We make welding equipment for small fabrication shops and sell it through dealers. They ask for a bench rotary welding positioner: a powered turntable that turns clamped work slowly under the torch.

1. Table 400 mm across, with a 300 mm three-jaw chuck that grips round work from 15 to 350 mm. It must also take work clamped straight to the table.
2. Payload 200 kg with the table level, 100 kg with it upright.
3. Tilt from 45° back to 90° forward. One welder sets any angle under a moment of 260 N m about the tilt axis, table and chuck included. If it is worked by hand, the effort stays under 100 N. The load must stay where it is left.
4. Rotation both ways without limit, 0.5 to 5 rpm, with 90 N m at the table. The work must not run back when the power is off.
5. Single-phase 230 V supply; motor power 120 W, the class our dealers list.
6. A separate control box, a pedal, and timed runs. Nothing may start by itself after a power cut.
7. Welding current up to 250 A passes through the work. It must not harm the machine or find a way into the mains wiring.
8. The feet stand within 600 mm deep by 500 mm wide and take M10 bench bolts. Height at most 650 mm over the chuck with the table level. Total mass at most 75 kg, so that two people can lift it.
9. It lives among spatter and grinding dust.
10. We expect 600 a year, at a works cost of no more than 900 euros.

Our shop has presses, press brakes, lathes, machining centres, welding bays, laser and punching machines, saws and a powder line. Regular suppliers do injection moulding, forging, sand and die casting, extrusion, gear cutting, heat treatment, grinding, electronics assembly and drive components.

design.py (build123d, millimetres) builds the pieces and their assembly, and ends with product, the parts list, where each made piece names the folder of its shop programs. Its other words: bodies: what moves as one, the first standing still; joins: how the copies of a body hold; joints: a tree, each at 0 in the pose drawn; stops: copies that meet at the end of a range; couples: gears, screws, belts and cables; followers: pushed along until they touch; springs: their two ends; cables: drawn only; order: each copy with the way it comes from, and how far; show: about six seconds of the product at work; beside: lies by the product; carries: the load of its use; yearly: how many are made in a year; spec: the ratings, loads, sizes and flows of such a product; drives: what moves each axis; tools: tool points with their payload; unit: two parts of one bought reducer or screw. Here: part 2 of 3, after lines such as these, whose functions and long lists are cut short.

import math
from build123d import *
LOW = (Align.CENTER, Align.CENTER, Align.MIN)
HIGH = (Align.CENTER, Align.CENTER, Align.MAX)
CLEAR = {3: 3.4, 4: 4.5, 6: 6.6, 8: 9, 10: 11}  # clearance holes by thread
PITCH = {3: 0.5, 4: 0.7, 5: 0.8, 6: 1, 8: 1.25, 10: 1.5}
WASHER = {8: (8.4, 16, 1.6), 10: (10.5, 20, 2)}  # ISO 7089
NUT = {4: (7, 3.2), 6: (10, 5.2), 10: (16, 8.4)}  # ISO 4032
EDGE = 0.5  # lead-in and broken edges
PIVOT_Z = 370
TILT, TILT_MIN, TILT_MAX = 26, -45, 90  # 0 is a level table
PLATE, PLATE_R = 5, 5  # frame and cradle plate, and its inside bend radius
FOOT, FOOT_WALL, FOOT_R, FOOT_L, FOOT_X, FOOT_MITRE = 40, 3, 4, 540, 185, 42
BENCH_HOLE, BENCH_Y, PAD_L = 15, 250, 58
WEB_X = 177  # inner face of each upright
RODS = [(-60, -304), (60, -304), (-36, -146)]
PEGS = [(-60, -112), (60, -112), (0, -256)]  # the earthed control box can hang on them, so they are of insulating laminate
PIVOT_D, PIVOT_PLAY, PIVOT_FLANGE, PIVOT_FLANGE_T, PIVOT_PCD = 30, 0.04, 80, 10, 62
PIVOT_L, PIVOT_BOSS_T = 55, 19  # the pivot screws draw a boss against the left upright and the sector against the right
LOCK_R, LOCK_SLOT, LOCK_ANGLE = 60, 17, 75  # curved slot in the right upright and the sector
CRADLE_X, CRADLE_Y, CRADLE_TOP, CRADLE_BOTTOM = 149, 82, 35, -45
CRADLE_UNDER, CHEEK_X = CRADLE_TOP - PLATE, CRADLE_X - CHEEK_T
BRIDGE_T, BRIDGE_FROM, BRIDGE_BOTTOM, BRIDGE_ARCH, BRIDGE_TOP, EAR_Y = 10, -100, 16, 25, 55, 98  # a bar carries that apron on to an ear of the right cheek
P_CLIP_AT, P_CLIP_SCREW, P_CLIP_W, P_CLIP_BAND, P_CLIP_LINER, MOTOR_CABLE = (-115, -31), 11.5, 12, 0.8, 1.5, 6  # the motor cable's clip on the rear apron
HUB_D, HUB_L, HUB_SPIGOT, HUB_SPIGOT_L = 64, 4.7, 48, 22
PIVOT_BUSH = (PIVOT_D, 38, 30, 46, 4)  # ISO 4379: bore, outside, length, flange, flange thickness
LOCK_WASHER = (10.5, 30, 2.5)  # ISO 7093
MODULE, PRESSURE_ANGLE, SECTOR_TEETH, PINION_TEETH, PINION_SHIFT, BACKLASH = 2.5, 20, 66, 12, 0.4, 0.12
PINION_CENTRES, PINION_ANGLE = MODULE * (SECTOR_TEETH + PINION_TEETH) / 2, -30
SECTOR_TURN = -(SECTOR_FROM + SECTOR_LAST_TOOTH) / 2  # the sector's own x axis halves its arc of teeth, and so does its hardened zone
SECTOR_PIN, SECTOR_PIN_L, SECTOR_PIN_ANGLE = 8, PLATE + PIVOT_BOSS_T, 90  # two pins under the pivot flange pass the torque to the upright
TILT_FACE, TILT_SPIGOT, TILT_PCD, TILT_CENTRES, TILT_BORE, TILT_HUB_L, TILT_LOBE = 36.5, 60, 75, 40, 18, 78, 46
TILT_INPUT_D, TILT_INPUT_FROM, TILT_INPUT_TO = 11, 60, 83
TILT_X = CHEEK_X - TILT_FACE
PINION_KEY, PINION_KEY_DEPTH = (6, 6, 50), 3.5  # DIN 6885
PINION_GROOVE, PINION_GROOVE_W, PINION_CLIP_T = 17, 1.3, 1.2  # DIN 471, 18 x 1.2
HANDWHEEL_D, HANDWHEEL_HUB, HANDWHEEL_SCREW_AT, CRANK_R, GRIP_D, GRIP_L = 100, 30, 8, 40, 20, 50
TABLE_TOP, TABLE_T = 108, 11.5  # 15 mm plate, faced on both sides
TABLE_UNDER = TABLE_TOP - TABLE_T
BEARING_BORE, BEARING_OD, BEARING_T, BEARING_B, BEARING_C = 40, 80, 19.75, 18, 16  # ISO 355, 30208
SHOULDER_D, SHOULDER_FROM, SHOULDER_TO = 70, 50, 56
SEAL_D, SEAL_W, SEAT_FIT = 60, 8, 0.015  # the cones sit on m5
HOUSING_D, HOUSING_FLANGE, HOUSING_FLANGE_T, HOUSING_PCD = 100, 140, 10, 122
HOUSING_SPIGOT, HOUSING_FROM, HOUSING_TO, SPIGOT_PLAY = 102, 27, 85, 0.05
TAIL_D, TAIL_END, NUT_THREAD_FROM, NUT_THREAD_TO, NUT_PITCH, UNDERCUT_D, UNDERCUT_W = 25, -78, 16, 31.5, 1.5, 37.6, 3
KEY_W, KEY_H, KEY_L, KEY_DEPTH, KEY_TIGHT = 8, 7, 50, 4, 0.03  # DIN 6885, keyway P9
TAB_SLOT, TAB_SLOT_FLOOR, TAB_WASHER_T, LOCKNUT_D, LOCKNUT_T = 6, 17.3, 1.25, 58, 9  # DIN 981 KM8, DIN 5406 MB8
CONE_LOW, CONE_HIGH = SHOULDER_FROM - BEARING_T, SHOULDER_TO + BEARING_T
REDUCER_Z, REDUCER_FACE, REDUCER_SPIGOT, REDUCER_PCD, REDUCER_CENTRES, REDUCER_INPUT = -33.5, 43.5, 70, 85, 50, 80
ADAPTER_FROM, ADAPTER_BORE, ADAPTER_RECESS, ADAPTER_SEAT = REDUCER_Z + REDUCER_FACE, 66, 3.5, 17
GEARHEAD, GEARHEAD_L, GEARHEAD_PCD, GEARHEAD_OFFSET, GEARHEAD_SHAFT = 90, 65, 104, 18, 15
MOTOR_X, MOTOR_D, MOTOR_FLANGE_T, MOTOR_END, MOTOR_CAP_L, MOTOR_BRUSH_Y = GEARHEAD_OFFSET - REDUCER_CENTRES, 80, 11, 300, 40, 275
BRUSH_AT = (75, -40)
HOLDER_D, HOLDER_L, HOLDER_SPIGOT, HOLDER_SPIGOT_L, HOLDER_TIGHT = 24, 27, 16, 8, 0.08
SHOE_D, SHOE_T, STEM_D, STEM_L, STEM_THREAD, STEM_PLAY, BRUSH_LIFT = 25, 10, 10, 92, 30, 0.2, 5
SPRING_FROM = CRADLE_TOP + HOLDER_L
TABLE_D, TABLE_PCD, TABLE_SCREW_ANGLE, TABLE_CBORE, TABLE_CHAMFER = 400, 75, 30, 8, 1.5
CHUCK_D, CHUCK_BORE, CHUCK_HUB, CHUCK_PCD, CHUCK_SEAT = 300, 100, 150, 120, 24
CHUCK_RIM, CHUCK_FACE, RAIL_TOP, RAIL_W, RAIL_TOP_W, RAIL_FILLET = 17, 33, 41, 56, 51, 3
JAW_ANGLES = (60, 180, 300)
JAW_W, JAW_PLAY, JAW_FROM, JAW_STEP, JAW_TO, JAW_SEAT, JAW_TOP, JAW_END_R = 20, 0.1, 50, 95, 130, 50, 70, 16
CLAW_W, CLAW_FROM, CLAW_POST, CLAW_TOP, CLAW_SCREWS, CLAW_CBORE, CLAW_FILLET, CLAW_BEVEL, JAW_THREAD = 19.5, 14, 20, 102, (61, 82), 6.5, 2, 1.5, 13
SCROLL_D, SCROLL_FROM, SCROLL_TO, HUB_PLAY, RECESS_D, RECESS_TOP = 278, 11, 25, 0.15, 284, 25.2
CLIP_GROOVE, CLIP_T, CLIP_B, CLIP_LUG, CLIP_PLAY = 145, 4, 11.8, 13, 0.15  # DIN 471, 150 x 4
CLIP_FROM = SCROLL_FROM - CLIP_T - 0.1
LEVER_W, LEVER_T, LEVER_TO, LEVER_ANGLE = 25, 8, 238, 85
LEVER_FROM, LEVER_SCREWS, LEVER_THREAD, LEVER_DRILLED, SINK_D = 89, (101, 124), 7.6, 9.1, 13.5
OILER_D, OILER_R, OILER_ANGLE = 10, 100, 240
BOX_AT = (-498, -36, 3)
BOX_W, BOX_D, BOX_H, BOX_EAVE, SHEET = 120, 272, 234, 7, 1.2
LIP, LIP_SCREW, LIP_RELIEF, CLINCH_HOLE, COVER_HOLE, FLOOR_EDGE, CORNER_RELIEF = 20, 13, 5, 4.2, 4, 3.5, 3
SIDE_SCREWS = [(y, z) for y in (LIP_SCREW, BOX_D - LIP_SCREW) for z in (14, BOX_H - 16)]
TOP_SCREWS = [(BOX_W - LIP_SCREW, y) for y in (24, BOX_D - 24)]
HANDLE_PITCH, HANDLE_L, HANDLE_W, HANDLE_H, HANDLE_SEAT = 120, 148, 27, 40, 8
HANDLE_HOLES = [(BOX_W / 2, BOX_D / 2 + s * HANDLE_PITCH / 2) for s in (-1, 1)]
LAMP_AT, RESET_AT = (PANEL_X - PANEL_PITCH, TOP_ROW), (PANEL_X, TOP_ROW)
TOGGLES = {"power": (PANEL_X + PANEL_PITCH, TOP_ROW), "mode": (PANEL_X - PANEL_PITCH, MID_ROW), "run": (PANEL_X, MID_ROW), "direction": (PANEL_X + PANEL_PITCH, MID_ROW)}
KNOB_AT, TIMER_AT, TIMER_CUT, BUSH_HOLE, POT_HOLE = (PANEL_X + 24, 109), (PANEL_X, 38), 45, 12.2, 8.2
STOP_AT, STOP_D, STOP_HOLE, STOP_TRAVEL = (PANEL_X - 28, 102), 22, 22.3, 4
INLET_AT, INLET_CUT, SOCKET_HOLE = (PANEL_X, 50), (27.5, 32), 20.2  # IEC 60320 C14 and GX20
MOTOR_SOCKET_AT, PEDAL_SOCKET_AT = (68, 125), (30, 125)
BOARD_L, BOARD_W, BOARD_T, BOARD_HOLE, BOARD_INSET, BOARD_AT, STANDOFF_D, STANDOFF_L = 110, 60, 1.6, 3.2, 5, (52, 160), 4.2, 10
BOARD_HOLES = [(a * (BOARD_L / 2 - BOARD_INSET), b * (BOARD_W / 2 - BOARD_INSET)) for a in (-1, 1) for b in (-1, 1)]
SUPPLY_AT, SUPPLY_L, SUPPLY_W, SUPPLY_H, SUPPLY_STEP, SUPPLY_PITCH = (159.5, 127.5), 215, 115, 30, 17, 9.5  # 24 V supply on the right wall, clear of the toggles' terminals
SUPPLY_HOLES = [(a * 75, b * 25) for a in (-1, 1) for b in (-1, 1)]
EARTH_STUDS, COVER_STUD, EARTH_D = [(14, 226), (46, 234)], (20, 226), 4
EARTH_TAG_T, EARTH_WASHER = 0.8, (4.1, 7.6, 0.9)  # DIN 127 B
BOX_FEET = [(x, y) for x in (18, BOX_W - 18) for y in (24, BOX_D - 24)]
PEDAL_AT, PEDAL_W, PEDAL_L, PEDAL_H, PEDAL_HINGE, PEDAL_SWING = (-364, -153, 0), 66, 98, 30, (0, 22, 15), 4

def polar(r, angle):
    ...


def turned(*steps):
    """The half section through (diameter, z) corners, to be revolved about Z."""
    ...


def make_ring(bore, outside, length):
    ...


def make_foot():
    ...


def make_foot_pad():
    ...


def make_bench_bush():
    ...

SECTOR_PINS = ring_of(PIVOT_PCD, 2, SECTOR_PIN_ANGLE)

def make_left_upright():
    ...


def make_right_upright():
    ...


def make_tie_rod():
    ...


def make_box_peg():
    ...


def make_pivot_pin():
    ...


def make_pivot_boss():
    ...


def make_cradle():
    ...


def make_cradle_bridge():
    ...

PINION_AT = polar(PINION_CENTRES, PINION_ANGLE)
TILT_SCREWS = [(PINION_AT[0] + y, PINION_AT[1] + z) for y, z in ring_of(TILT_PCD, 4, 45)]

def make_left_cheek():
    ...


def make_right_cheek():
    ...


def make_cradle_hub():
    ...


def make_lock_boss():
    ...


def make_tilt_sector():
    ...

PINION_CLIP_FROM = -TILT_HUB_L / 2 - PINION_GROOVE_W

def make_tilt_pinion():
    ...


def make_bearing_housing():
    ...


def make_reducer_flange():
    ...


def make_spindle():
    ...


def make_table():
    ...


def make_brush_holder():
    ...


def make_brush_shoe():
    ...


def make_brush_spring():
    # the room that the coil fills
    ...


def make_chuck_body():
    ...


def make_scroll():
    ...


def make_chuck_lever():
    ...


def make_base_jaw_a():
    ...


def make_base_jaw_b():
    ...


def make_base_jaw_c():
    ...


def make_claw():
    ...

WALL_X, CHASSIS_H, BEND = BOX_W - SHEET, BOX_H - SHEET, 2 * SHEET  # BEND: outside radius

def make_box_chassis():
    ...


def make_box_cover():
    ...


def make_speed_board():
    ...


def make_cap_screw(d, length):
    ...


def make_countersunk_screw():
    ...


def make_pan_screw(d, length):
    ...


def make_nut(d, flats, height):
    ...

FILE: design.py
def make_lock_nut():
    body = make_nut(6, *NUT[6])
    with BuildPart() as nut:
        add(body)
        with Locations((0, 0, NUT[6][1])):
            Cone(4.7, 4, 1.8, align=LOW)
        Hole(6 / 2)
    return nut.part


def make_set_screw():
    with BuildPart() as screw:
        Cylinder(5 / 2, 8, align=HIGH)
        chamfer(screw.edges().filter_by(GeomType.CIRCLE).sort_by(Axis.Z)[0], 0.75)
        with BuildSketch():
            RegularPolygon(2.5 / 2, 6, major_radius=False)
        extrude(amount=-3, mode=Mode.SUBTRACT)
    return screw.part


def make_clinch_nut():
    with BuildPart() as nut:
        Cylinder(6.3 / 2, 1.5, align=LOW)
        Cylinder(CLINCH_HOLE / 2, 0.9, align=HIGH)
        Hole(3 / 2)
    return nut.part


def make_pin(d, length, wall=None):
    with BuildPart() as pin:
        Cylinder(d / 2, length, align=LOW)
        chamfer(pin.edges().filter_by(GeomType.CIRCLE), d / 12)
        if wall:
            Hole(d / 2 - wall)
    return pin.part


def make_key(width, height, length):
    with BuildPart() as key:
        with BuildSketch():
            SlotOverall(length, width)
        extrude(amount=height)
    return key.part


def make_flanged_bush(bore, outside, length, flange, t):
    section = turned((bore, t - EDGE), (bore, t - length), (outside - 2 * EDGE, t - length), (outside, t - length + EDGE), (outside, 0), (flange, 0), (flange, t), (bore + 2 * EDGE, t))
    with BuildPart() as bush:
        revolve(section, Axis.Z)
    return bush.part


CUP_ANGLE, ROLLER_LEAN, ROLLERS, APEX, ROLLER_S = 13.856, 11.992, 17, -131.026, 144.387  # bearing 30208


def make_bearing_cup():
    slope = math.tan(math.radians(CUP_ANGLE))
    with BuildPart() as cup:
        Cylinder(BEARING_OD / 2, BEARING_C, align=LOW)
        fillet(cup.edges().filter_by(GeomType.CIRCLE).sort_by(Axis.Z)[0], 1.5)
        Cone(0.04 - APEX * slope, 0.04 + (BEARING_C - APEX) * slope, BEARING_C, align=LOW, mode=Mode.SUBTRACT)
    return cup.part


def make_bearing_cone():
    half = math.radians(CUP_ANGLE - ROLLER_LEAN)
    slope, long = math.tan(math.radians(ROLLER_LEAN) - half), 0.68 * BEARING_B
    front, low, high = (BEARING_T - k * BEARING_B for k in (1, 0.87, 0.19))
    small, large = (2 * (z - APEX) * slope + 0.1 for z in (low, high))
    section = turned((BEARING_BORE, front), (small + 2.2, front), (small + 2.2, low), (small, low), (large, high), (large + 6.5, high), (large + 6.5, BEARING_T),
                     (BEARING_BORE + 3, BEARING_T), (BEARING_BORE, BEARING_T - 1.5))
    with BuildPart() as cone:
        revolve(section, Axis.Z)
        with Locations(*[Rot(0, 0, 360 * k / ROLLERS) * Pos(0, 0, APEX) * Rot(0, ROLLER_LEAN, 0) * Pos(0, 0, ROLLER_S) for k in range(ROLLERS)]):
            Cone((ROLLER_S - long / 2) * math.tan(half), (ROLLER_S + long / 2) * math.tan(half), long)
    return cone.part


def make_shaft_seal(bore, outside, width):
    section = turned((bore, 1.5), (bore + 3, 0.5), (bore + 5, 0.5), (bore + 5, width - 2), (outside - 4, width - 2), (outside - 4, 0), (outside, 0), (outside, width), (bore + 2, width), (bore, 2.5))
    with BuildPart() as seal:
        revolve(section, Axis.Z)
    return seal.part


def make_locknut():
    with BuildPart() as nut:
        Cylinder(LOCKNUT_D / 2, LOCKNUT_T, align=LOW)
        chamfer(nut.edges().filter_by(GeomType.CIRCLE), 1)
        Hole(BEARING_BORE / 2)
        with PolarLocations(LOCKNUT_D / 2, 4):
            Box(5, 6, 3 * LOCKNUT_T, mode=Mode.SUBTRACT)
    return nut.part


def make_tab_washer():
    with BuildPart() as washer:
        with BuildSketch():
            Circle(25)
            with PolarLocations(27, 13):
                Rectangle(8, 5.5)
            Circle(BEARING_BORE / 2 + 0.1, mode=Mode.SUBTRACT)
            with Locations((TAB_SLOT_FLOOR + 0.2, 0)):
                Rectangle(5, TAB_SLOT - 0.2, align=(Align.MIN, Align.CENTER))
        extrude(amount=TAB_WASHER_T)
    return washer.part


def make_circlip(groove, width, lug, t):
    gap, eye = lug / 2 + 1, 1 + lug / 14
    eyes = [(math.sqrt((groove / 2 + lug / 2) ** 2 - (gap / 2 + 2 * eye) ** 2), s * (gap / 2 + 2 * eye)) for s in (-1, 1)]
    with BuildPart() as clip:
        with BuildSketch():
            with Locations((-0.2 * width, 0)):
                Circle(groove / 2 + 0.8 * width)
            Rectangle(groove / 2 + lug, gap + 8 * eye, align=(Align.MIN, Align.CENTER))
            Circle(groove / 2 + lug, mode=Mode.INTERSECT)
            with Locations(*eyes):
                Circle(eye, mode=Mode.SUBTRACT)
            Circle(groove / 2, mode=Mode.SUBTRACT)
            Rectangle(groove, gap, align=(Align.MIN, Align.CENTER), mode=Mode.SUBTRACT)
        extrude(amount=t)
    return clip.part


P_CLIP_LOOP = MOTOR_CABLE / 2 + P_CLIP_LINER + P_CLIP_BAND


def make_cable_clip():
    """A P-clip round a cable along x; its legs lie on z = 0, with the screw at the origin."""
    with BuildPart() as clip:
        with BuildSketch(Plane.YZ):
            with Locations((P_CLIP_SCREW, P_CLIP_LOOP)):
                Circle(P_CLIP_LOOP)
            with Locations((-P_CLIP_W / 2, 0)):
                Rectangle(P_CLIP_SCREW + P_CLIP_W / 2, 2 * P_CLIP_BAND, align=(Align.MIN, Align.MIN))
            with Locations((P_CLIP_SCREW, P_CLIP_LOOP)):
                Circle(P_CLIP_LOOP - P_CLIP_BAND, mode=Mode.SUBTRACT)
        extrude(amount=P_CLIP_W / 2, both=True)
        fillet(clip.edges().filter_by(Axis.Z).group_by(Axis.Y)[0], 0.4 * P_CLIP_W)
        Hole(5.3 / 2)
    return clip.part


def make_cable_clip_liner():
    with BuildPart() as liner:
        with Locations(Location((0, P_CLIP_SCREW, P_CLIP_LOOP), (0, 90, 0))):
            Cylinder(P_CLIP_LOOP - P_CLIP_BAND, P_CLIP_W + 2)
            Hole(MOTOR_CABLE / 2)
    return liner.part


def make_oiler():
    with BuildPart() as oiler:
        Cylinder(OILER_D / 2, 6, align=HIGH)
        Cylinder(OILER_D / 2 + 0.5, 0.8, align=LOW)
        with Locations((0, 0, 0.8)):
            Hole(2.2, 1.2)
        with Locations((0, 0, -1.2)):
            Sphere(2)
    return oiler.part


def make_lock_stud():
    section = turned((0, -25), (8, -25), (10, -24), (10, 0), (15, 0), (16, 0.5), (16, 8), (13.6, 8), (13.6, 17), (5.2, 17), (5.2, 27), (10, 27), (10, 30), (0, 30))
    with BuildPart() as stud:
        revolve(section, Axis.Z)
    return stud.part


def make_lock_handle():
    room = turned((0, 8), (13.8, 8), (13.8, 17.3), (5.4, 17.3), (5.4, 21), (10.4, 21), (10.4, 32), (0, 32))
    with BuildPart() as handle:
        for x, z, width, height in [(0, 22, 13.5, 11), (24, 27, 12, 9), (51, 38, 14, 9.5), (78, 43, 15, 9)]:
            with BuildSketch(Plane((x, 0, z), x_dir=(0, 1, 0), z_dir=(1, 0, 0))):
                Ellipse(width / 2, height / 2)
        loft()
        fillet(handle.edges().group_by(Axis.X)[-1], 2)
        with Locations((0, 0, 8)):
            Cone(11, 9.7, 23, align=LOW)
        revolve(room, Axis.Z, mode=Mode.SUBTRACT)
    return handle.part


HANDWHEEL_L = TILT_INPUT_TO - TILT_INPUT_FROM
GRIP_FROM = HANDWHEEL_L + 7


def make_handwheel():
    section = turned((TILT_INPUT_D, 0), (HANDWHEEL_HUB, 0), (HANDWHEEL_HUB, 16), (HANDWHEEL_D - 14, 19), (HANDWHEEL_D - 14, 24), (HANDWHEEL_HUB, HANDWHEEL_L), (TILT_INPUT_D, HANDWHEEL_L))
    spindle = turned((0, 20), (13, 20), (13, GRIP_FROM), (8, GRIP_FROM), (8, GRIP_FROM + 40), (12, GRIP_FROM + 40), (12, GRIP_FROM + 44), (0, GRIP_FROM + 44))
    with BuildPart() as wheel:
        revolve(section, Axis.Z)
        with Locations((0, 0, 22)):
            Torus(HANDWHEEL_D / 2 - 7, 7)
        revolve(Pos(-CRANK_R, 0) * spindle, Axis((-CRANK_R, 0, 0), (0, 0, 1)))
        Box(TILT_INPUT_D / 2 + 1.8, 4, HANDWHEEL_L, align=(Align.MIN, Align.CENTER, Align.MIN), mode=Mode.SUBTRACT)
        with Locations(Plane.YZ * Pos(0, HANDWHEEL_SCREW_AT)):
            Cylinder(5 / 2, HANDWHEEL_HUB / 2, align=LOW, mode=Mode.SUBTRACT)  # M5
    return wheel.part


def make_handwheel_grip():
    section = turned((8.1, 0.1), (15, 0.1), (GRIP_D, GRIP_L - 10), (GRIP_D - 3, GRIP_L), (12.6, GRIP_L), (12.6, 39.9), (8.1, 39.9))
    with BuildPart() as grip:
        revolve(section, Axis.Z)
    return grip.part


# ---------------------------------------------------------------- bought: the drive; its teeth, balls and windings are left plain

WORM_AXIS = Plane((-REDUCER_CENTRES, 0, 0), x_dir=(1, 0, 0), z_dir=(0, 1, 0))
MOTOR_AXIS = Plane((MOTOR_X, 0, 0), x_dir=(1, 0, 0), z_dir=(0, 1, 0))
INPUT_FLANGE_T, MOTOR_FROM, MOTOR_CAP = 9, REDUCER_INPUT + GEARHEAD_L, MOTOR_END - MOTOR_CAP_L
GEARHEAD_HOLES = [polar(GEARHEAD_PCD / 2, 45 + 90 * k) for k in range(4)]


def make_reducer_case():
    wheel_room = turned((0, -47), (62, -47), (62, -31), (68, -31), (68, -16), (84, -16), (84, 16), (68, 16), (68, 31), (62, 31), (62, 47), (0, 47))
    worm_room = WORM_AXIS * turned((0, -53), (47, -53), (47, -40), (36, -40), (36, 40), (47, 40), (47, REDUCER_INPUT + 1), (0, REDUCER_INPUT + 1))
    with BuildPart() as case:
        Cylinder(49, 2 * REDUCER_FACE)
        Cylinder(REDUCER_SPIGOT / 2 - 0.02, 92)
        with Locations(*[(0, 0, z) for z in (-18, -6, 6, 18)]):
            Cylinder(57, 3)  # cooling ribs
        with Locations(WORM_AXIS * Pos(0, 0, -57)):
            Cylinder(29, 57 + REDUCER_INPUT, align=LOW)
        for x, width in ((-66, 36), (43, 34)):  # feet
            with Locations(*[(x, s * 55, t * 33) for s in (-1, 1) for t in (-1, 1)]):
                Box(width, 10, 19)
            with Locations((x + math.copysign(width / 2 - 4, x), 0, 33), (x + math.copysign(width / 2 - 4, x), 0, -33)):
                Box(8, 120, 19)
        with Locations((-12, 0, 26), (-12, 0, -26)):
            Box(144, 112, 5)
        with BuildSketch(MOTOR_AXIS.offset(REDUCER_INPUT)):
            RectangleRounded(GEARHEAD, GEARHEAD, 7)
        extrude(amount=-INPUT_FLANGE_T)
        revolve(wheel_room, Axis.Z, mode=Mode.SUBTRACT)
        revolve(worm_room, Axis(WORM_AXIS.origin, WORM_AXIS.z_dir), mode=Mode.SUBTRACT)
        with Locations(*[Plane((x, s * 60, z), z_dir=(0, s, 0)) for x in (-64, 40) for s in (-1, 1) for z in (-35, 35)]):
            Hole(8.5 / 2, 10)
        with Locations(Plane.XY.offset(REDUCER_FACE), Plane.YX.offset(REDUCER_FACE)):
            with PolarLocations(REDUCER_PCD / 2, 4, 45):
                Hole(8 / 2, 16)
        with Locations(*[MOTOR_AXIS.offset(REDUCER_INPUT) * Pos(at) for at in GEARHEAD_HOLES]):
            Hole(6 / 2, INPUT_FLANGE_T)
    return case.part


def make_reducer_wheel():
    section = turned((TAIL_D, -46), (40, -46), (40, -16), (48, -16), (48, -11), (78, -11), (78, 11), (48, 11), (48, 16), (40, 16), (40, 46), (TAIL_D, 46))
    with BuildPart() as wheel:
        revolve(section, Axis.Z)
        Box(TAIL_D / 2 + 3.3, KEY_W, 92, align=(Align.MIN, Align.CENTER, Align.CENTER), mode=Mode.SUBTRACT)
    return wheel.part


def make_reducer_worm():
    section = turned((0, -52), (25, -52), (25, -40), (30, -40), (30, -36), (21, -34), (21, 34), (30, 36), (30, 40), (25, 40), (25, 76), (GEARHEAD_SHAFT, 76), (GEARHEAD_SHAFT, 42), (0, 42))
    with BuildPart() as worm:
        revolve(section, Axis.Z)
        with Locations((0, 0, 44)):
            Box(GEARHEAD_SHAFT / 2 + 2.3, 5, 32, align=(Align.MIN, Align.CENTER, Align.MIN), mode=Mode.SUBTRACT)
    return worm.part


TILT_WORM_AXIS = Plane((0, TILT_CENTRES, 0), x_dir=(0, 0, 1), z_dir=(1, 0, 0))


def make_tilt_gearbox():
    wheel_room = turned((0, -40), (30.06, -40), (30.06, -14.1), (66, -14.1), (66, 14.1), (30.06, 14.1), (30.06, 40), (0, 40))
    worm_room = TILT_WORM_AXIS * turned((0, -46), (17.06, -46), (17.06, -33.1), (30, -33.1), (30, 33.1), (17.06, 33.1), (17.06, TILT_INPUT_FROM), (0, TILT_INPUT_FROM))
    with BuildPart() as case:
        Cylinder(43.5, 2 * TILT_FACE)
        Cylinder(TILT_SPIGOT / 2 - 0.02, TILT_HUB_L - 0.4)
        with Locations(*[(0, 0, z) for z in (-12, 0, 12)]):
            Cylinder(48, 3)  # cooling ribs
        with Locations(TILT_WORM_AXIS * Pos(0, 0, -50)):
            Cylinder(25, 50 + TILT_INPUT_FROM - 2, align=LOW)
        with Locations(*[(s * 39, y, t * 27.5) for s in (-1, 1) for y in (-39, 60.5) for t in (-1, 1)]):
            Box(22, 22, 16)  # feet
        with Locations((0, 10.75, 22), (0, 10.75, -22)):
            Box(92, 113.5, 4)
        revolve(wheel_room, Axis.Z, mode=Mode.SUBTRACT)
        revolve(worm_room, Axis(TILT_WORM_AXIS.origin, TILT_WORM_AXIS.z_dir), mode=Mode.SUBTRACT)
        with Locations(Plane.XY.offset(TILT_FACE), Plane.YX.offset(TILT_FACE)):
            with PolarLocations(TILT_PCD / 2, 4, 45):
                Hole(6 / 2, 12)
    return case.part


def make_tilt_gearbox_wheel():
    end = TILT_HUB_L / 2
    section = turned((TILT_BORE, -end), (30, -end), (30, -14), (38, -14), (38, -9), (62, -9), (62, 9), (38, 9), (38, 14), (30, 14), (30, end), (TILT_BORE + 2, end), (TILT_BORE, end - 1))
    with BuildPart() as wheel:
        revolve(section, Axis.Z)
        Box(TILT_BORE / 2 + 2.8, PINION_KEY[0], TILT_HUB_L, align=(Align.MIN, Align.CENTER, Align.CENTER), mode=Mode.SUBTRACT)
    return wheel.part


def make_tilt_gearbox_worm():
    section = turned((0, -45), (17, -45), (17, -33), (22, -33), (22, -29), (17, -27), (17, 27), (22, 29), (22, 33), (17, 33), (17, TILT_INPUT_FROM), (TILT_INPUT_D, TILT_INPUT_FROM),
                     (TILT_INPUT_D, TILT_INPUT_TO - 1), (TILT_INPUT_D - 2, TILT_INPUT_TO), (0, TILT_INPUT_TO))
    with BuildPart() as worm:
        revolve(section, Axis.Z)
        with Locations((TILT_INPUT_D / 2 - 2.5, 0, TILT_INPUT_FROM + 3)):  # its key
            Box(4, 4, 16, align=(Align.MIN, Align.CENTER, Align.MIN))
    return worm.part


def make_gearhead():
    with BuildPart() as case:
        with BuildSketch():
            RectangleRounded(GEARHEAD, GEARHEAD, 7)
            with Locations(*GEARHEAD_HOLES):
                Circle(CLEAR[6] / 2, mode=Mode.SUBTRACT)
        extrude(amount=GEARHEAD_L)
        with Locations((0, 0, GEARHEAD_L)):
            Hole(39, GEARHEAD_L - 20)
        with Locations((-GEARHEAD_OFFSET, 0)):
            Hole(GEARHEAD_SHAFT / 2 + 0.03)
    return case.part


def make_gearhead_shaft():
    section = turned((0, -35), (GEARHEAD_SHAFT - 2, -35), (GEARHEAD_SHAFT, -34), (GEARHEAD_SHAFT, -2), (20, -2), (20, -0.1), (GEARHEAD_SHAFT, -0.1), (GEARHEAD_SHAFT, 20.1), (22, 20.1), (22, 40), (30, 40), (30, 56), (0, 56))
    with BuildPart() as shaft:
        revolve(section, Axis.Z)
        with Locations((GEARHEAD_SHAFT / 2 - 3, 0, -19)):  # its key
            Box(5, 5, 25, align=(Align.MIN, Align.CENTER, Align.CENTER))
    return shaft.part


def make_motor_case():
    can = MOTOR_CAP - MOTOR_FROM
    with BuildPart() as case:
        with BuildSketch():
            RectangleRounded(GEARHEAD, GEARHEAD, 7)
            with Locations(*GEARHEAD_HOLES):
                Circle(CLEAR[6] / 2, mode=Mode.SUBTRACT)
        extrude(amount=MOTOR_FLANGE_T)
        Cylinder(MOTOR_D / 2, can, align=LOW)
        with Locations((0, 0, can)):
            Hole(MOTOR_D / 2 - 4, can - MOTOR_FLANGE_T)
        Hole(6.03)
        with BuildSketch(Plane.XY.offset(25)):  # two magnets
            Circle(MOTOR_D / 2 - 4)
            Circle(27, mode=Mode.SUBTRACT)
            Rectangle(24, MOTOR_D, mode=Mode.SUBTRACT)
        extrude(amount=75)
    return case.part


MOTOR_GLAND = (0, MOTOR_D / 2 + 6, MOTOR_CAP_L - 12)  # where the lead leaves the end cap


def make_motor_cap():
    with BuildPart() as cap:
        Cylinder(MOTOR_D / 2 + 1, MOTOR_CAP_L, align=LOW)
        fillet(cap.edges().sort_by(Axis.Z)[-1], 3)
        with Locations(Plane((0, MOTOR_D / 2 - 4, MOTOR_GLAND[2]), z_dir=(0, 1, 0))):
            Cylinder(7, 10, align=LOW)
            Cylinder(3.6, 10, align=LOW, mode=Mode.SUBTRACT)
        Cylinder(MOTOR_D / 2 - 4, MOTOR_CAP_L - 12, align=LOW, mode=Mode.SUBTRACT)
        Cylinder(6.03, MOTOR_CAP_L - 3, align=LOW, mode=Mode.SUBTRACT)
        with Locations(Plane.XZ * Pos(0, MOTOR_BRUSH_Y - MOTOR_CAP)):
            Hole(8)
        with Locations((MOTOR_D / 2, 0, MOTOR_CAP_L), (-MOTOR_D / 2, 0, MOTOR_CAP_L)):  # recesses of the through bolts
            Box(16, 12, 14, mode=Mode.SUBTRACT)
    return cap.part


def make_motor_brush():
    with BuildPart() as brush:
        with Locations((0, 0, MOTOR_D / 2 + 1.5)):
            Cylinder(8, 12, align=HIGH)
            Box(12, 1.6, 3, mode=Mode.SUBTRACT)
        with Locations((0, 0, 14.1)):
            Box(6, 10, 16, align=LOW)
    return brush.part


def make_armature():
    can = MOTOR_CAP - MOTOR_FROM
    section = turned((0, -25), (5, -25), (5, -6), (12, -4), (12, 11.1), (16, 11.1), (16, 16), (42, 18), (44, 27), (52.6, 27), (52.6, 98), (44, 98), (42, 110), (16, 114), (16, can + 6),
                     (28, can + 6), (28, can + 24), (16, can + 24), (16, can + 27.9), (12, can + 27.9), (12, can + 36), (0, can + 36))
    with BuildPart() as armature:
        revolve(section, Axis.Z)
    return armature.part


# ---------------------------------------------------------------- bought: the controls (z = 0 is the panel's outer face)

TOGGLE_TAGS = [(x, y, -SHEET - 28) for y in (-9.5, 0, 9.5) for x in (-5.25, 5.25)]
TOGGLE_PIVOT, TOGGLE_SWING = 6.5, 13


def make_toggle_case():
    with BuildPart() as case:
        with Locations((0, 0, -SHEET)):
            with Locations((0, 0, -1)):
                Box(19, 29, 19, align=HIGH)
        with Locations(*TOGGLE_TAGS):
            Box(6.3, 0.8, 8, align=LOW)
    return case.part


def make_toggle_bush():
    with BuildPart() as bush:
        with Locations((0, 0, -SHEET)):
            Cylinder(6, 12, align=LOW)
            Box(19, 29, 1, align=HIGH)
        with Locations((0, 0, TOGGLE_PIVOT)):
            Sphere(4.05, mode=Mode.SUBTRACT)
            Cylinder(3.3, 6, align=LOW, mode=Mode.SUBTRACT)
    return bush.part


def make_toggle_lever():
    with BuildPart() as lever:
        Sphere(4)
        Cone(1.9, 3, 18, align=LOW)
        fillet(lever.edges().group_by(Axis.Z)[-1], 2.4)
    return lever.part


TWO_TAGS = [(x, 0, -26) for x in (-2.5, 2.5)]
BUTTON_TAGS = [(x, y, -26) for y in (-2.8, 2.8) for x in (-2.5, 2.5)]


def make_lamp():
    with BuildPart() as lamp:
        Cylinder(7.5, 3, align=LOW)
        Cylinder(6, 20, align=HIGH)
        with Locations(*TWO_TAGS):
            Box(0.5, 2.8, 6, align=LOW)
    return lamp.part


def make_lamp_lens():
    with BuildPart() as lens:
        with Locations((0, 0, 3)):
            Cylinder(5.5, 7, align=LOW)
        fillet(lens.edges().sort_by(Axis.Z)[-1], 2.5)
    return lens.part


def make_button_case():
    with BuildPart() as case:
        Cone(9.5, 8.5, 6, align=LOW)
        Cylinder(6, 20, align=HIGH)
        with Locations((0, 0, 6)):
            Hole(6.1, 5)
        with Locations(*BUTTON_TAGS):
            Box(0.5, 2.8, 6, align=LOW)
    return case.part


def make_button():
    with BuildPart() as button:
        with Locations((0, 0, 3)):
            Cylinder(6, 9, align=LOW)
        fillet(button.edges().sort_by(Axis.Z)[-1], 1.5)
    return button.part


STOP_TAGS = [(x, 0, -50) for x in (-5, 5)]


def make_stop_switch():
    with BuildPart() as switch:
        Cylinder(14, 10, align=LOW)
        Cylinder(STOP_D / 2, 42, align=HIGH)
        with Locations((0, 0, 10)):
            Hole(8, 18)
        with Locations(*STOP_TAGS):
            Box(0.8, 6.3, 8, align=LOW)
    return switch.part


def make_stop_button():
    with BuildPart() as mushroom:
        with Locations((0, 0, -2)):
            Cylinder(7.97, 18, align=LOW)
        with Locations((0, 0, 15)):
            Cylinder(20, 10, align=LOW)
        fillet(mushroom.edges().sort_by(Axis.Z)[-1], 4)
    return mushroom.part


POT_TAGS = [(x, -18, -SHEET - 5) for x in (-7.5, 0, 7.5)]


def make_potentiometer():
    with BuildPart() as pot:
        with Locations((0, 0, -SHEET)):
            Cylinder(12, 12, align=HIGH)
            Cylinder(4, 6, align=LOW)
        with Locations(*POT_TAGS):
            Box(2.5, 10, 0.6, align=(Align.CENTER, Align.MIN, Align.CENTER))
        with Locations((0, 0, 6)):
            Hole(3.05, 12)
    return pot.part


def make_potentiometer_shaft():
    with BuildPart() as shaft:
        with Locations((0, 0, -6)):
            Cylinder(3.02, 20, align=LOW)
    return shaft.part


def make_knob():
    section = turned((17, 1), (30, 1), (30, 3), (23, 6), (21, 17), (0, 17), (0, 14), (6, 14), (6, 5.5), (17, 5.5))
    with BuildPart() as knob:
        revolve(section, Axis.Z)
        with Locations((0, 0, 6)):
            with PolarLocations(14.5, 7):
                Cylinder(4.5, 12, align=LOW, mode=Mode.SUBTRACT)
    return knob.part


def make_knob_cap():
    with BuildPart() as cap:
        with Locations((0, 0, 17)):
            Cylinder(8, 0.6, align=LOW)
    return cap.part


TIMER_TAGS = [(*polar(9, 22.5 + 45 * k), -86) for k in range(8)]


def make_timer():
    with BuildPart() as timer:
        Box(48, 48, 7, align=LOW)
        Box(TIMER_CUT - 0.4, TIMER_CUT - 0.4, 78, align=HIGH)
        with Locations((0, 0, -SHEET)):  # catches behind the panel
            Box(TIMER_CUT + 1, 10, 3, align=HIGH)
        with Locations(*TIMER_TAGS):
            Cylinder(1.1, 8, align=LOW)
        with Locations((0, 11, 7)):
            Box(33, 13, 2, mode=Mode.SUBTRACT)
        with Locations((0, -9, 7)):
            Box(38, 19, 2, mode=Mode.SUBTRACT)
    return timer.part


def make_timer_display():
    with BuildPart() as display:
        with Locations((0, 11, 6)):
            Box(33, 13, 1, align=LOW)
    return display.part


def make_timer_keys():
    with BuildPart() as keys:
        with Locations((0, -9, 6)):
            Box(38, 19, 1, align=LOW)
            with GridLocations(7, 12, 5, 2):
                Box(4, 3, 3, align=LOW)
    return keys.part


def make_timer_cover():
    with BuildPart() as cover:
        Box(52, 52, 11, align=LOW)
        fillet(cover.edges().filter_by(Axis.Z), 2.5)
        Box(48, 48, 7, align=LOW, mode=Mode.SUBTRACT)
        Box(42, 42, 13, align=LOW, mode=Mode.SUBTRACT)
        with Locations((-14, 27, 4), (14, 27, 4)):
            Cylinder(2, 7, rotation=(0, 90, 0))
    return cover.part


INLET_TAGS = [(-7, 2, -30), (7, 2, -30), (0, 9, -30)]  # live behind the fuse, neutral, earth


def make_inlet():
    with BuildPart() as inlet:
        Box(31, 36, 3, align=LOW)
        Box(INLET_CUT[0] - 0.3, INLET_CUT[1] - 0.3, 21, align=HIGH)
        with Locations((0, 0, -SHEET)):  # catches behind the panel
            Box(INLET_CUT[0] + 1, 8, 3, align=HIGH)
        with BuildSketch(Plane.XY.offset(3)):
            Polygon((-12, -3), (12, -3), (12, 9), (8, 13), (-8, 13), (-12, 9), align=None)
        extrude(amount=-18, mode=Mode.SUBTRACT)
        with Locations((0, -10, 3)):  # fuse drawer
            Box(23, 8, 1, align=LOW)
        with Locations(*INLET_TAGS):
            Box(2, 4, 29, align=LOW)
    return inlet.part


def socket_pins(count):
    return [(*polar(5, 90 + 360 * k / count), -13) for k in range(count)]


def make_socket(count):
    section = turned((0, -8), (19, -8), (19, -SHEET - 1.5), (23, -SHEET - 1.5), (23, -SHEET), (20, -SHEET), (20, 11), (17, 11), (17, 0), (0, 0))
    with BuildPart() as socket:
        revolve(section, Axis.Z)
        with Locations(*socket_pins(count)):
            Cylinder(1.25, 21, align=LOW)
    return socket.part


PLUG_L = 45


def make_plug(count):
    section = turned((0, 0.2), (16.8, 0.2), (16.8, 11), (20, 11), (20, 4), (23.5, 4), (23.5, 15), (21, 15), (21, 34), (14, 37), (14, PLUG_L), (7.2, PLUG_L), (7.2, PLUG_L - 10), (0, PLUG_L - 10))
    with BuildPart() as plug:
        revolve(section, Axis.Z)
        with Locations(*socket_pins(count)):
            Cylinder(1.28, 22, align=LOW, mode=Mode.SUBTRACT)
        with Locations((-8, 0, PLUG_L - 3.5), (8, 0, PLUG_L - 3.5)):  # ears of the cable clamp
            Box(5, 5, 5)
    return plug.part


SUPPLY_POLES = [((SUPPLY_L - SUPPLY_STEP) / 2, 3 - SUPPLY_W / 2 + (k + 0.5) * SUPPLY_PITCH, SUPPLY_H - 13) for k in range(9)]  # live, neutral, earth, three minus, three plus


def make_power_supply():
    with BuildPart() as supply:
        Box(SUPPLY_L, SUPPLY_W, 1.5, align=LOW)
        with Locations((-SUPPLY_STEP / 2, 0, 0)):
            Box(SUPPLY_L - SUPPLY_STEP, SUPPLY_W, SUPPLY_H, align=LOW)
        with Locations(*SUPPLY_POLES):
            Box(SUPPLY_STEP, SUPPLY_PITCH, SUPPLY_H - 13, align=HIGH)
            Cylinder(3.3, 2.5, align=LOW)
        with Locations((-SUPPLY_STEP / 2, 0, SUPPLY_H)):  # vents
            with GridLocations(8, 0, 23, 1):
                Box(4, SUPPLY_W - 22, 4, mode=Mode.SUBTRACT)
        with Locations(*SUPPLY_HOLES):
            Cylinder(4 / 2, 6, align=LOW, mode=Mode.SUBTRACT)
    return supply.part


def make_earth_stud():
    with BuildPart() as stud:
        Cylinder(EARTH_D / 2, 12, align=LOW)
    return stud.part


def make_earth_tag():
    with BuildPart() as tag:
        Cylinder(4, EARTH_TAG_T, align=LOW)
        Box(4, 16, EARTH_TAG_T, align=(Align.CENTER, Align.MIN, Align.MIN))
        with Locations(Location((0, 13, 2), (90, 0, 0))):
            Cylinder(2, 7)
        Hole(2.15)
    return tag.part


def make_rubber_foot():
    with BuildPart() as foot:
        Cone(5, 6, BOX_AT[2], align=HIGH)
    return foot.part


def make_handle():
    with BuildPart() as handle:
        with BuildSketch(Plane.YZ) as side:
            Polygon((-HANDLE_L / 2, 0), (HANDLE_L / 2, 0), (HANDLE_L / 2, 14), (HANDLE_L / 2 - 17, HANDLE_H), (17 - HANDLE_L / 2, HANDLE_H), (-HANDLE_L / 2, 14), align=None)
            RectangleRounded(HANDLE_PITCH - 24, 2 * (HANDLE_H - 11), 7, mode=Mode.SUBTRACT)
        extrude(amount=HANDLE_W / 2, both=True)
        fillet([e for e in handle.edges() if e.bounding_box().min.Z > 13.9 and abs(e.center().Y) > 56 or e.center().Z > HANDLE_H - 0.1], 2.5)
        with Locations(*[(0, s * (HANDLE_PITCH / 2 + 3), HANDLE_SEAT) for s in (-1, 1)]):
            Box(16, 18, HANDLE_H, align=LOW, mode=Mode.SUBTRACT)
        with Locations((0, -HANDLE_PITCH / 2), (0, HANDLE_PITCH / 2)):
            Hole(CLEAR[6] / 2)
    return handle.part


def make_pedal_base():
    with BuildPart() as base:
        with BuildSketch(Plane.XY.offset(3)):
            RectangleRounded(PEDAL_W - 6, PEDAL_L - 6, 3)
        extrude(amount=15)
        with GridLocations(PEDAL_W - 18, PEDAL_L - 20, 2, 2):
            Cylinder(6, 3, align=LOW)
        with Locations(Location(PEDAL_HINGE, (0, 90, 0))):
            Cylinder(2.5, PEDAL_W + 3)
        with Locations(Plane((0, PEDAL_L / 2 - 3, 8), z_dir=(0, 1, 0))):
            Cylinder(4, 10, align=LOW)
            Cylinder(2.1, 10, align=LOW, mode=Mode.SUBTRACT)
    return base.part


def make_pedal_treadle():
    with BuildPart() as treadle:
        with BuildSketch(Plane.YZ):
            Polygon((-PEDAL_L / 2, 13), (PEDAL_L / 2, 7), (PEDAL_L / 2, PEDAL_H - 4), (-PEDAL_L / 2, PEDAL_H - 3), align=None)
        extrude(amount=PEDAL_W / 2, both=True)
        fillet(treadle.edges().filter_by(Axis.Z), 3)
        Box(PEDAL_W - 4, PEDAL_L - 3, PEDAL_H - 6, align=LOW, mode=Mode.SUBTRACT)
        with Locations((0, -14, PEDAL_H - 4.5)):  # tread
            Box(PEDAL_W - 6, PEDAL_L - 34, 3, align=LOW)
        with Locations((0, PEDAL_L / 2, 0)):
            Box(12, 8, 14, align=LOW, mode=Mode.SUBTRACT)
        with Locations(Location(PEDAL_HINGE, (0, 90, 0))):
            Hole(2.6)
    return treadle.part


# ---------------------------------------------------------------- places

def facing(origin, z_dir, x_dir=None):
    return Plane(origin, x_dir=x_dir, z_dir=z_dir).location


def on_upright(side, y=0, z=0, out=0):
    """On the left (-1) or right (1) upright, facing outward, out from its inner face."""
    return facing((side * (WEB_X + out), y, PIVOT_Z + z), (side, 0, 0), (0, side, 0))


def in_cradle(side, x, y=0, z=0):
    return CRADLE * facing((side * x, y, z), (side, 0, 0), (0, side, 0))


def circle(place, pcd, count, start, z):
    return [place * Pos(*polar(pcd / 2, start + 360 * k / count), z) for k in range(count)]


def front(at):
    return BOX * facing((at[0], 0, at[1]), (0, -1, 0), (1, 0, 0))


def rear(at):
    return BOX * facing((at[0], BOX_D, at[1]), (0, 1, 0), (-1, 0, 0))


def point(place, *at):
    return [round(v, 3) for v in (place * Pos(*at)).position] if at else [round(v, 3) for v in place.position]


def way(place, *direction):
    return [round(v, 5) for v in (place * Pos(*direction)).position - place.position]


SIDES, FLIP = (-1, 1), Rot(180, 0, 0)
CRADLE = Pos(0, 0, PIVOT_Z) * Rot(TILT, 0, 0)
CHUCK = CRADLE * Pos(0, 0, TABLE_TOP)
JAWS = [CHUCK * Rot(0, 0, angle) for angle in JAW_ANGLES]
LEVERS = [CHUCK * Rot(0, 0, LEVER_ANGLE + a) * Pos(0, 0, SCROLL_FROM - LEVER_T) for a in (0, 180)]
TILT_BOX = in_cradle(1, TILT_X, *PINION_AT)
PINION = TILT_BOX * Rot(0, 0, (PINION_ANGLE + TILT) * (1 + SECTOR_TEETH / PINION_TEETH) + 180 + 180 / PINION_TEETH - TILT)  # a gap faces the sector's tooth
TILT_WORM = TILT_BOX * TILT_WORM_AXIS.location
HANDWHEEL = TILT_WORM * Pos(0, 0, TILT_INPUT_FROM)
GRIP = HANDWHEEL * Pos(-CRANK_R, 0, GRIP_FROM)
CABLE_CLIP = CRADLE * facing((P_CLIP_AT[0], CRADLE_Y, P_CLIP_AT[1]), (0, 1, 0), (-1, 0, 0))
LOCK = in_cradle(1, WEB_X + PLATE + LOCK_WASHER[2], LOCK_R) * Rot(0, 0, LOCK_ANGLE)
REDUCER = CRADLE * Pos(0, 0, REDUCER_Z)
INPUT, MOTOR = REDUCER * WORM_AXIS.location, REDUCER * MOTOR_AXIS.location
BRUSH = CRADLE * Pos(BRUSH_AT)
BRUSH_NUT = CRADLE_TOP - HOLDER_SPIGOT_L - BRUSH_LIFT - NUT[10][1]
BOX, PEDAL = Pos(BOX_AT), Pos(PEDAL_AT)
BOARD = BOX * facing((*BOARD_AT, STANDOFF_L), (0, 0, 1), (0, -1, 0))
SUPPLY = BOX * facing((WALL_X, *SUPPLY_AT), (-1, 0, 0), (0, 1, 0))
EARTHS = [BOX * Location((x, y, 0), -90) for x, y in EARTH_STUDS] + [BOX * facing((*COVER_STUD, BOX_H), (0, 0, -1), (0, 1, 0))]

if __name__ == "__main__":
    foot, pad, bench_bush, rod, peg, hub, claw, lever = make_foot(), make_foot_pad(), make_bench_bush(), make_tie_rod(), make_box_peg(), make_cradle_hub(), make_claw(), make_chuck_lever()
    m6x16, m6x20, m6x25, m6x85 = (make_cap_screw(6, length) for length in (16, 20, 25, 85))
    m8x12, m8x20, m8x30, m8x35, m10x25 = *(make_cap_screw(8, length) for length in (12, 20, 30, 35)), make_cap_screw(10, 25)
    pivot_pin, sector_pin, clinch_nut = make_pivot_pin(), make_pin(SECTOR_PIN, SECTOR_PIN_L, 1.5), make_clinch_nut()
    washer8, washer10, nut6, nut10, sunk, pan = make_ring(*WASHER[8]), make_ring(*WASHER[10]), make_lock_nut(), make_nut(10, *NUT[10]), make_countersunk_screw(), make_pan_screw(3, 6)
    pivot_bush, cup, cone = make_flanged_bush(*PIVOT_BUSH), make_bearing_cup(), make_bearing_cone()

    wheel_bearing, worm_bearing, wheel_seal, motor_brush = make_ring(40.06, 68, 15), make_ring(25.06, 47, 12), make_shaft_seal(40, 62, 7), make_motor_brush()
    toggle_case, toggle_bush, toggle_lever, panel_nut, socket_nut = make_toggle_case(), make_toggle_bush(), make_toggle_lever(), make_nut(12, 16, 2.5), make_nut(20, 23, 3)
    standoff, rubber_foot, supply_screw = make_ring(3, STANDOFF_D, STANDOFF_L), make_rubber_foot(), make_pan_screw(4, 5)
    earth_stud, earth_tag, earth_washer, nut4 = make_earth_stud(), make_earth_tag(), make_ring(*EARTH_WASHER), make_nut(4, *NUT[4])
    bearings = [CRADLE * Pos(0, 0, SHOULDER_FROM) * FLIP, CRADLE * Pos(0, 0, SHOULDER_TO)]
    pivot_screws = [place for s in SIDES for place in circle(on_upright(s), PIVOT_PCD, 4, 45, PLATE + PIVOT_FLANGE_T)]
    assembly = Compound(children=[
        *[Pos(s * FOOT_X, 0, PLATE + FOOT / 2) * foot for s in SIDES],  # Foot
        *[Location((s * FOOT_X, e * BENCH_Y, 0), (0, 0, 90 - 90 * e)) * pad for s in SIDES for e in SIDES],  # Foot pad
        *[Pos(s * FOOT_X, e * BENCH_Y, PLATE + FOOT_WALL) * bench_bush for s in SIDES for e in SIDES],  # Bench bush
        on_upright(-1) * make_left_upright(),  # Left upright-1
        on_upright(1) * make_right_upright(),  # Right upright-1
        *[Location((0, y, PIVOT_Z + z), (0, 90, 0)) * rod for y, z in RODS],  # Tie rod
        *[on_upright(s, y, z, -WASHER[10][2]) * washer10 for s in SIDES for y, z in RODS],  # Inner rod washer
        *[on_upright(s, y, z, PLATE) * washer10 for s in SIDES for y, z in RODS],  # Rod washer
        *[on_upright(s, y, z, PLATE + WASHER[10][2]) * m10x25 for s in SIDES for y, z in RODS],  # Rod screw
        *[on_upright(-1, y, z, PLATE) * peg for y, z in PEGS],  # Box peg
        *[on_upright(-1, y, z) * FLIP * m6x16 for y, z in PEGS],  # Peg screw
        *[on_upright(s, out=PLATE) * pivot_pin for s in SIDES],  # Pivot pin
        *[place * washer8 for place in pivot_screws],  # Pivot washer
        *[place * Pos(0, 0, WASHER[8][2]) * m8x30 for place in pivot_screws],  # Pivot screw
        on_upright(-1, out=-PIVOT_BOSS_T) * make_pivot_boss(),  # Pivot boss-1
        on_upright(1, out=-PIVOT_BOSS_T) * Rot(0, 0, -SECTOR_TURN) * make_tilt_sector(),  # Tilt sector-1
        *[on_upright(1, y, z, -PIVOT_BOSS_T) * sector_pin for y, z in SECTOR_PINS],  # Sector pin
        CRADLE * make_cradle(),  # Cradle-1
        in_cradle(-1, CHEEK_X) * make_left_cheek(),  # Left cheek-1
        in_cradle(1, CHEEK_X) * make_right_cheek(),  # Right cheek-1
        CRADLE * Plane.XZ.offset(-CRADLE_Y - BRIDGE_T).location * make_cradle_bridge(),  # Cradle bridge-1
        *[in_cradle(s, CRADLE_X) * hub for s in SIDES],  # Cradle hub
        *[in_cradle(s, CRADLE_X + HUB_L) * pivot_bush for s in SIDES],  # Pivot bush
        in_cradle(1, CRADLE_X, LOCK_R) * make_lock_boss(),  # Lock boss-1
        LOCK * Pos(0, 0, -LOCK_WASHER[2]) * make_ring(*LOCK_WASHER),  # Lock washer-1
        LOCK * make_lock_stud(),  # Clamping lever stud-1
        LOCK * make_lock_handle(),  # Clamping lever-1
        TILT_BOX * make_tilt_gearbox(),  # Tilt gearbox-1
        PINION * make_tilt_gearbox_wheel(),  # Tilt gearbox wheel-1
        TILT_WORM * make_tilt_gearbox_worm(),  # Tilt gearbox worm-1
        *[in_cradle(1, CRADLE_X, y, z) * m6x20 for y, z in TILT_SCREWS],  # Gearbox screw, thread lock
        PINION * make_tilt_pinion(),  # Tilt pinion-1
        PINION * facing((TILT_BORE / 2 - PINION_KEY_DEPTH, 0, 0), (1, 0, 0), (0, 0, 1)) * make_key(*PINION_KEY),  # Pinion key-1
        PINION * Pos(0, 0, PINION_CLIP_FROM) * make_circlip(PINION_GROOVE, 2.4, 3.9, PINION_CLIP_T),  # Pinion circlip-1
        HANDWHEEL * make_handwheel(),  # Handwheel-1
        GRIP * make_handwheel_grip(),  # Handwheel grip-1
        HANDWHEEL * facing((HANDWHEEL_HUB / 2, 0, HANDWHEEL_SCREW_AT), (1, 0, 0)) * make_set_screw(),  # Handwheel screw, thread lock-1
        CRADLE * make_bearing_housing(),  # Bearing housing-1
        *[place * m8x30 for place in circle(CRADLE, HOUSING_PCD, 4, 45, CRADLE_TOP + HOUSING_FLANGE_T)],  # Housing screw
        *[place * cup for place in bearings],  # Bearing cup
        *[place * cone for place in bearings],  # Bearing cone
        CRADLE * Pos(0, 0, HOUSING_TO - SEAL_W) * make_shaft_seal(SEAL_D, BEARING_OD, SEAL_W),  # Spindle seal-1
        CRADLE * make_spindle(),  # Spindle-1
        CRADLE * Pos(0, 0, CONE_LOW - TAB_WASHER_T) * make_tab_washer(),  # Tab washer-1
        CRADLE * Pos(0, 0, CONE_LOW - TAB_WASHER_T - LOCKNUT_T) * make_locknut(),  # Locknut-1
        REDUCER * facing((TAIL_D / 2 - KEY_DEPTH, 0, 0), (1, 0, 0), (0, 0, 1)) * make_key(KEY_W, KEY_H, KEY_L),  # Spindle key-1
        CRADLE * make_reducer_flange(),  # Reducer flange-1
        *[place * m8x20 for place in circle(CRADLE, REDUCER_PCD, 4, 45, ADAPTER_SEAT)],  # Reducer screw
        REDUCER * make_reducer_case(),  # Reducer case-1
        REDUCER * make_reducer_wheel(),  # Reducer wheel-1
        INPUT * make_reducer_worm(),  # Reducer worm-1
        *[REDUCER * turn * Pos(0, 0, 16) * wheel_bearing for turn in (Rot(), FLIP)],  # Reducer wheel bearing
        *[REDUCER * turn * Pos(0, 0, 38) * wheel_seal for turn in (Rot(), FLIP)],  # Reducer seal
        *[INPUT * turn * Pos(0, 0, 40) * worm_bearing for turn in (Rot(), FLIP)],  # Reducer worm bearing
        MOTOR * Pos(0, 0, REDUCER_INPUT) * make_gearhead(),  # Gearhead-1
        INPUT * Pos(0, 0, REDUCER_INPUT) * make_gearhead_shaft(),  # Gearhead shaft-1
        MOTOR * Pos(0, 0, MOTOR_FROM) * make_motor_case(),  # Motor stator-1
        MOTOR * Pos(0, 0, MOTOR_FROM) * make_armature(),  # Motor rotor-1
        MOTOR * Pos(0, 0, MOTOR_CAP) * make_motor_cap(),  # Motor end cap-1
        *[MOTOR * facing((0, 0, MOTOR_BRUSH_Y), (0, s, 0), (1, 0, 0)) * motor_brush for s in SIDES],  # Motor brush
        *[MOTOR * Pos(x, y, MOTOR_FROM + MOTOR_FLANGE_T) * m6x85 for x, y in GEARHEAD_HOLES],  # Motor screw
        CABLE_CLIP * make_cable_clip(),  # Cable clip-1
        CABLE_CLIP * make_cable_clip_liner(),  # Cable clip liner-1
        CABLE_CLIP * Pos(0, 0, 2 * P_CLIP_BAND) * make_cap_screw(5, 8),  # Clip screw-1
        BRUSH * Pos(0, 0, CRADLE_TOP) * make_brush_holder(),  # Brush holder-1
        BRUSH * Pos(0, 0, SPRING_FROM) * make_brush_spring(),  # Brush spring-1
        BRUSH * Pos(0, 0, TABLE_UNDER) * make_brush_shoe(),  # Brush shoe-1
        *[BRUSH * Pos(0, 0, BRUSH_NUT - k * NUT[10][1]) * nut10 for k in range(2)],  # Return nut
        CHUCK * make_table(),  # Table-1
        *[place * m8x12 for place in circle(CHUCK, TABLE_PCD, 4, TABLE_SCREW_ANGLE, -TABLE_CBORE)],  # Table screw, thread lock
        CHUCK * make_chuck_body(),  # Chuck body-1
        *[place * m8x35 for place in circle(CHUCK, CHUCK_PCD, 3, 0, CHUCK_SEAT)],  # Chuck screw
        CHUCK * Pos(*polar(OILER_R, OILER_ANGLE), CHUCK_FACE) * make_oiler(),  # Oiler-1
        CHUCK * make_scroll(),  # Scroll-1
        CHUCK * Pos(0, 0, CLIP_FROM) * make_circlip(CLIP_GROOVE, CLIP_B, CLIP_LUG, CLIP_T),  # Scroll circlip-1
        *[place * lever for place in LEVERS],  # Chuck lever
        *[place * Pos(r, 0, 0.03) * FLIP * sunk for place in LEVERS for r in LEVER_SCREWS],  # Lever screw, thread lock
        JAWS[0] * make_base_jaw_a(),  # Base jaw A-1
        JAWS[1] * make_base_jaw_b(),  # Base jaw B-1
        JAWS[2] * make_base_jaw_c(),  # Base jaw C-1
        *[place * claw for place in JAWS],  # Claw
        *[place * Pos(r, 0, JAW_TOP - CLAW_CBORE) * m6x25 for place in JAWS for r in CLAW_SCREWS],  # Claw screw
        BOX * make_box_chassis(),  # Box chassis-1
        *[BOX * facing((2 * SHEET, y, z), (1, 0, 0)) * clinch_nut for y, z in SIDE_SCREWS],  # Cover nut
        *[BOX * Pos(x, y, CHASSIS_H - SHEET) * FLIP * clinch_nut for x, y in TOP_SCREWS],  # Cover nut
        BOX * make_box_cover(),  # Box cover-1
        *[BOX * facing((0, y, z), (-1, 0, 0)) * pan for y, z in SIDE_SCREWS],  # Cover screw
        *[BOX * Pos(x, y, BOX_H) * pan for x, y in TOP_SCREWS],  # Cover screw
        *[BOX * Pos(x, y, 0) * rubber_foot for x, y in BOX_FEET],  # Rubber foot
        BOX * Pos(BOX_W / 2, BOX_D / 2, BOX_H) * make_handle(),  # Carrying handle-1
        *[BOX * Pos(x, y, BOX_H + HANDLE_SEAT) * m6x20 for x, y in HANDLE_HOLES],  # Handle screw
        *[BOX * Pos(x, y, CHASSIS_H) * FLIP * nut6 for x, y in HANDLE_HOLES],  # Handle nut
        *[BOARD * Pos(u, v, -STANDOFF_L) * standoff for u, v in BOARD_HOLES],  # Standoff
        BOARD * make_speed_board(),  # Speed board-1
        *[BOARD * Pos(u, v, BOARD_T) * pan for u, v in BOARD_HOLES],  # Board screw
        SUPPLY * make_power_supply(),  # Power supply-1
        *[SUPPLY * Pos(u, v, -SHEET) * FLIP * supply_screw for u, v in SUPPLY_HOLES],  # Supply screw
        *[front(at) * toggle_case for at in TOGGLES.values()],  # Toggle switch
        *[front(at) * toggle_bush for at in TOGGLES.values()],  # Toggle bush
        *[front(at) * Pos(0, 0, TOGGLE_PIVOT) * toggle_lever for at in TOGGLES.values()],  # Toggle lever
        *[front(at) * panel_nut for at in TOGGLES.values()],  # Panel nut
        *[front(at) * Pos(0, 0, -SHEET) * FLIP * panel_nut for at in (LAMP_AT, RESET_AT)],  # Panel nut
        front(LAMP_AT) * make_lamp(),  # Pilot lamp-1
        front(LAMP_AT) * make_lamp_lens(),  # Pilot lamp lens-1
        front(RESET_AT) * make_button_case(),  # Reset switch-1
        front(RESET_AT) * make_button(),  # Reset button-1
        front(STOP_AT) * make_stop_switch(),  # Stop switch-1
        front(STOP_AT) * make_stop_button(),  # Stop button-1
        front(STOP_AT) * Pos(0, 0, -SHEET) * FLIP * make_nut(STOP_D, 28, 4),  # Stop nut-1
        front(KNOB_AT) * make_potentiometer(),  # Potentiometer-1
        front(KNOB_AT) * make_potentiometer_shaft(),  # Potentiometer shaft-1
        front(KNOB_AT) * make_nut(8, 11, 2),  # Potentiometer nut-1
        front(KNOB_AT) * make_knob(),  # Speed knob-1
        front(KNOB_AT) * make_knob_cap(),  # Speed knob cap-1
        front(TIMER_AT) * make_timer(),  # Timer-1
        front(TIMER_AT) * make_timer_display(),  # Timer display-1
        front(TIMER_AT) * make_timer_keys(),  # Timer keys-1
        front(TIMER_AT) * make_timer_cover(),  # Timer window-1
        rear(INLET_AT) * make_inlet(),  # Mains inlet-1
        rear(MOTOR_SOCKET_AT) * make_socket(3),  # Motor socket-1
        rear(PEDAL_SOCKET_AT) * make_socket(2),  # Pedal socket-1
        *[rear(at) * socket_nut for at in (MOTOR_SOCKET_AT, PEDAL_SOCKET_AT)],  # Socket nut
        rear(MOTOR_SOCKET_AT) * make_plug(3),  # Motor plug-1
        rear(PEDAL_SOCKET_AT) * make_plug(2),  # Pedal plug-1
        *[place * earth_stud for place in EARTHS],  # Earth stud
        *[place * Pos(0, 0, SHEET) * earth_tag for place in EARTHS],  # Earth tag
        *[place * Pos(0, 0, SHEET + EARTH_TAG_T) * earth_washer for place in EARTHS],  # Earth washer
        *[place * Pos(0, 0, SHEET + EARTH_TAG_T + EARTH_WASHER[2]) * nut4 for place in EARTHS],  # Earth nut
        PEDAL * make_pedal_base(),  # Foot switch base-1
        PEDAL * make_pedal_treadle(),  # Foot switch pedal-1
    ])

# ---------------------------------------------------------------- the product

BLUE, BLACK, BLACKENED, BRIGHT = "#1b9be6 paint", "black paint", "blackened steel", "zinc steel"
MILD, FREE, C45, ALLOY, LAMINATE = "mild steel S235", "free-cutting steel 11SMnPb30", "steel C45", "alloy steel 42CrMo4", "phenolic laminate"
GEARMOTOR = "DC gear motor 24 V 120 W, 6.3 A, 1800 rpm, 0.64 N m, with suppression capacitors and 90 mm spur gearbox 6:1"
WORM_REDUCER = "worm gear reducer size 050, 60:1, 90 N m, hollow shaft 25"
TILT_GEARBOX = "worm gear reducer size 040, 40:1, self-locking, 53 N m, oil-filled, ball bearings, hollow shaft 18, input shaft 11"
HANDWHEEL_UNIT, P_CLIP = "disc handwheel 100 mm with revolving handle, bored 11 with keyway", "rubber-lined P-clip DIN 3016, 6 x 12, for M5"
BEARING = "taper roller bearing 30208, 40 x 80 x 19.75"
CLAMPING_LEVER = "adjustable clamping lever M10 x 25, lever 78 mm, zinc"
TOGGLE = "toggle switch M12, DPDT, centre off, 15 A 250 V"
LAMP, BUTTON = "pilot lamp 12 mm, red neon, 230 V", "push button switch 12 mm, momentary, two poles, 3 A 250 V"
STOP = "emergency stop button 22 mm, red 40 mm mushroom head, latching, turn to release, one break contact 10 A 24 V DC"
POT, KNOB = "potentiometer 24 mm, 4k7 linear, knurled shaft", "push-on knob 30 mm with skirt, for a knurled 6 mm shaft"
TIMER, FOOT_SWITCH = "digital timer relay 48 x 48, 230 V, contact 5 A", "foot switch, momentary, 10 A 250 V, 66 x 98"


def copies(name, first, last=None):
    return [f"{name}-{k}" for k in (range(first, last + 1) if last else range(1, first + 1))]


def one(*names):
    return [f"{name}-1" for name in names]


def thread(d, start, end, male=False, pitch=None):
    return {"male": male, "d": d, "pitch": pitch or PITCH[d], "from": list(start), "to": list(end)}


def tapped(d, places, start, end):
    return [thread(d, (x, y, start), (x, y, end)) for x, y in places]


def made(name, material, finish, threads=None, **more):
    return {name: {"folder": name.lower().replace(" ", "_"), "material": material, "finish": finish, **({"threads": threads} if threads else {}), **more}}


def bought(name, what, material=None, finish=None, grams=None, threads=None, **more):
    given = {"bought": what, "material": material, "finish": finish, "grams": grams, "threads": threads, **more}
    return {name: {key: value for key, value in given.items() if value}}


def bush_thread(d, start, end, male=True, pitch=1):
    return [thread(d, (0, 0, start), (0, 0, end), male, pitch)]


def put(what, source=None, travel=None, **more):
    step = {"put": what if isinstance(what, list) else [what]}
    return {**step, **({"from": source, "travel": travel} if source else {}), **more}


def hinge(name, on, moves, place, axis=(0, 0, 1), **more):
    return {"name": name, "type": "hinge", "on": on, "moves": moves, "at": point(place), "axis": way(place, *axis), **more}


def slide(name, on, moves, place, axis, **more):
    return {**hinge(name, on, moves, place, axis, **more), "type": "slide"}


def along(direction, length):
    return [round(v * length, 2) for v in direction]


UP, DOWN, BACK = (way(CRADLE, *v) for v in ((0, 0, 1), (0, 0, -1), (0, 1, 0)))
LEFT, RIGHT, ABOVE, BELOW, BEFORE, BEHIND = [-1, 0, 0], [1, 0, 0], [0, 0, 1], [0, 0, -1], [0, -1, 0], [0, 1, 0]
JAW_NAMES = one("Base jaw A", "Base jaw B", "Base jaw C")
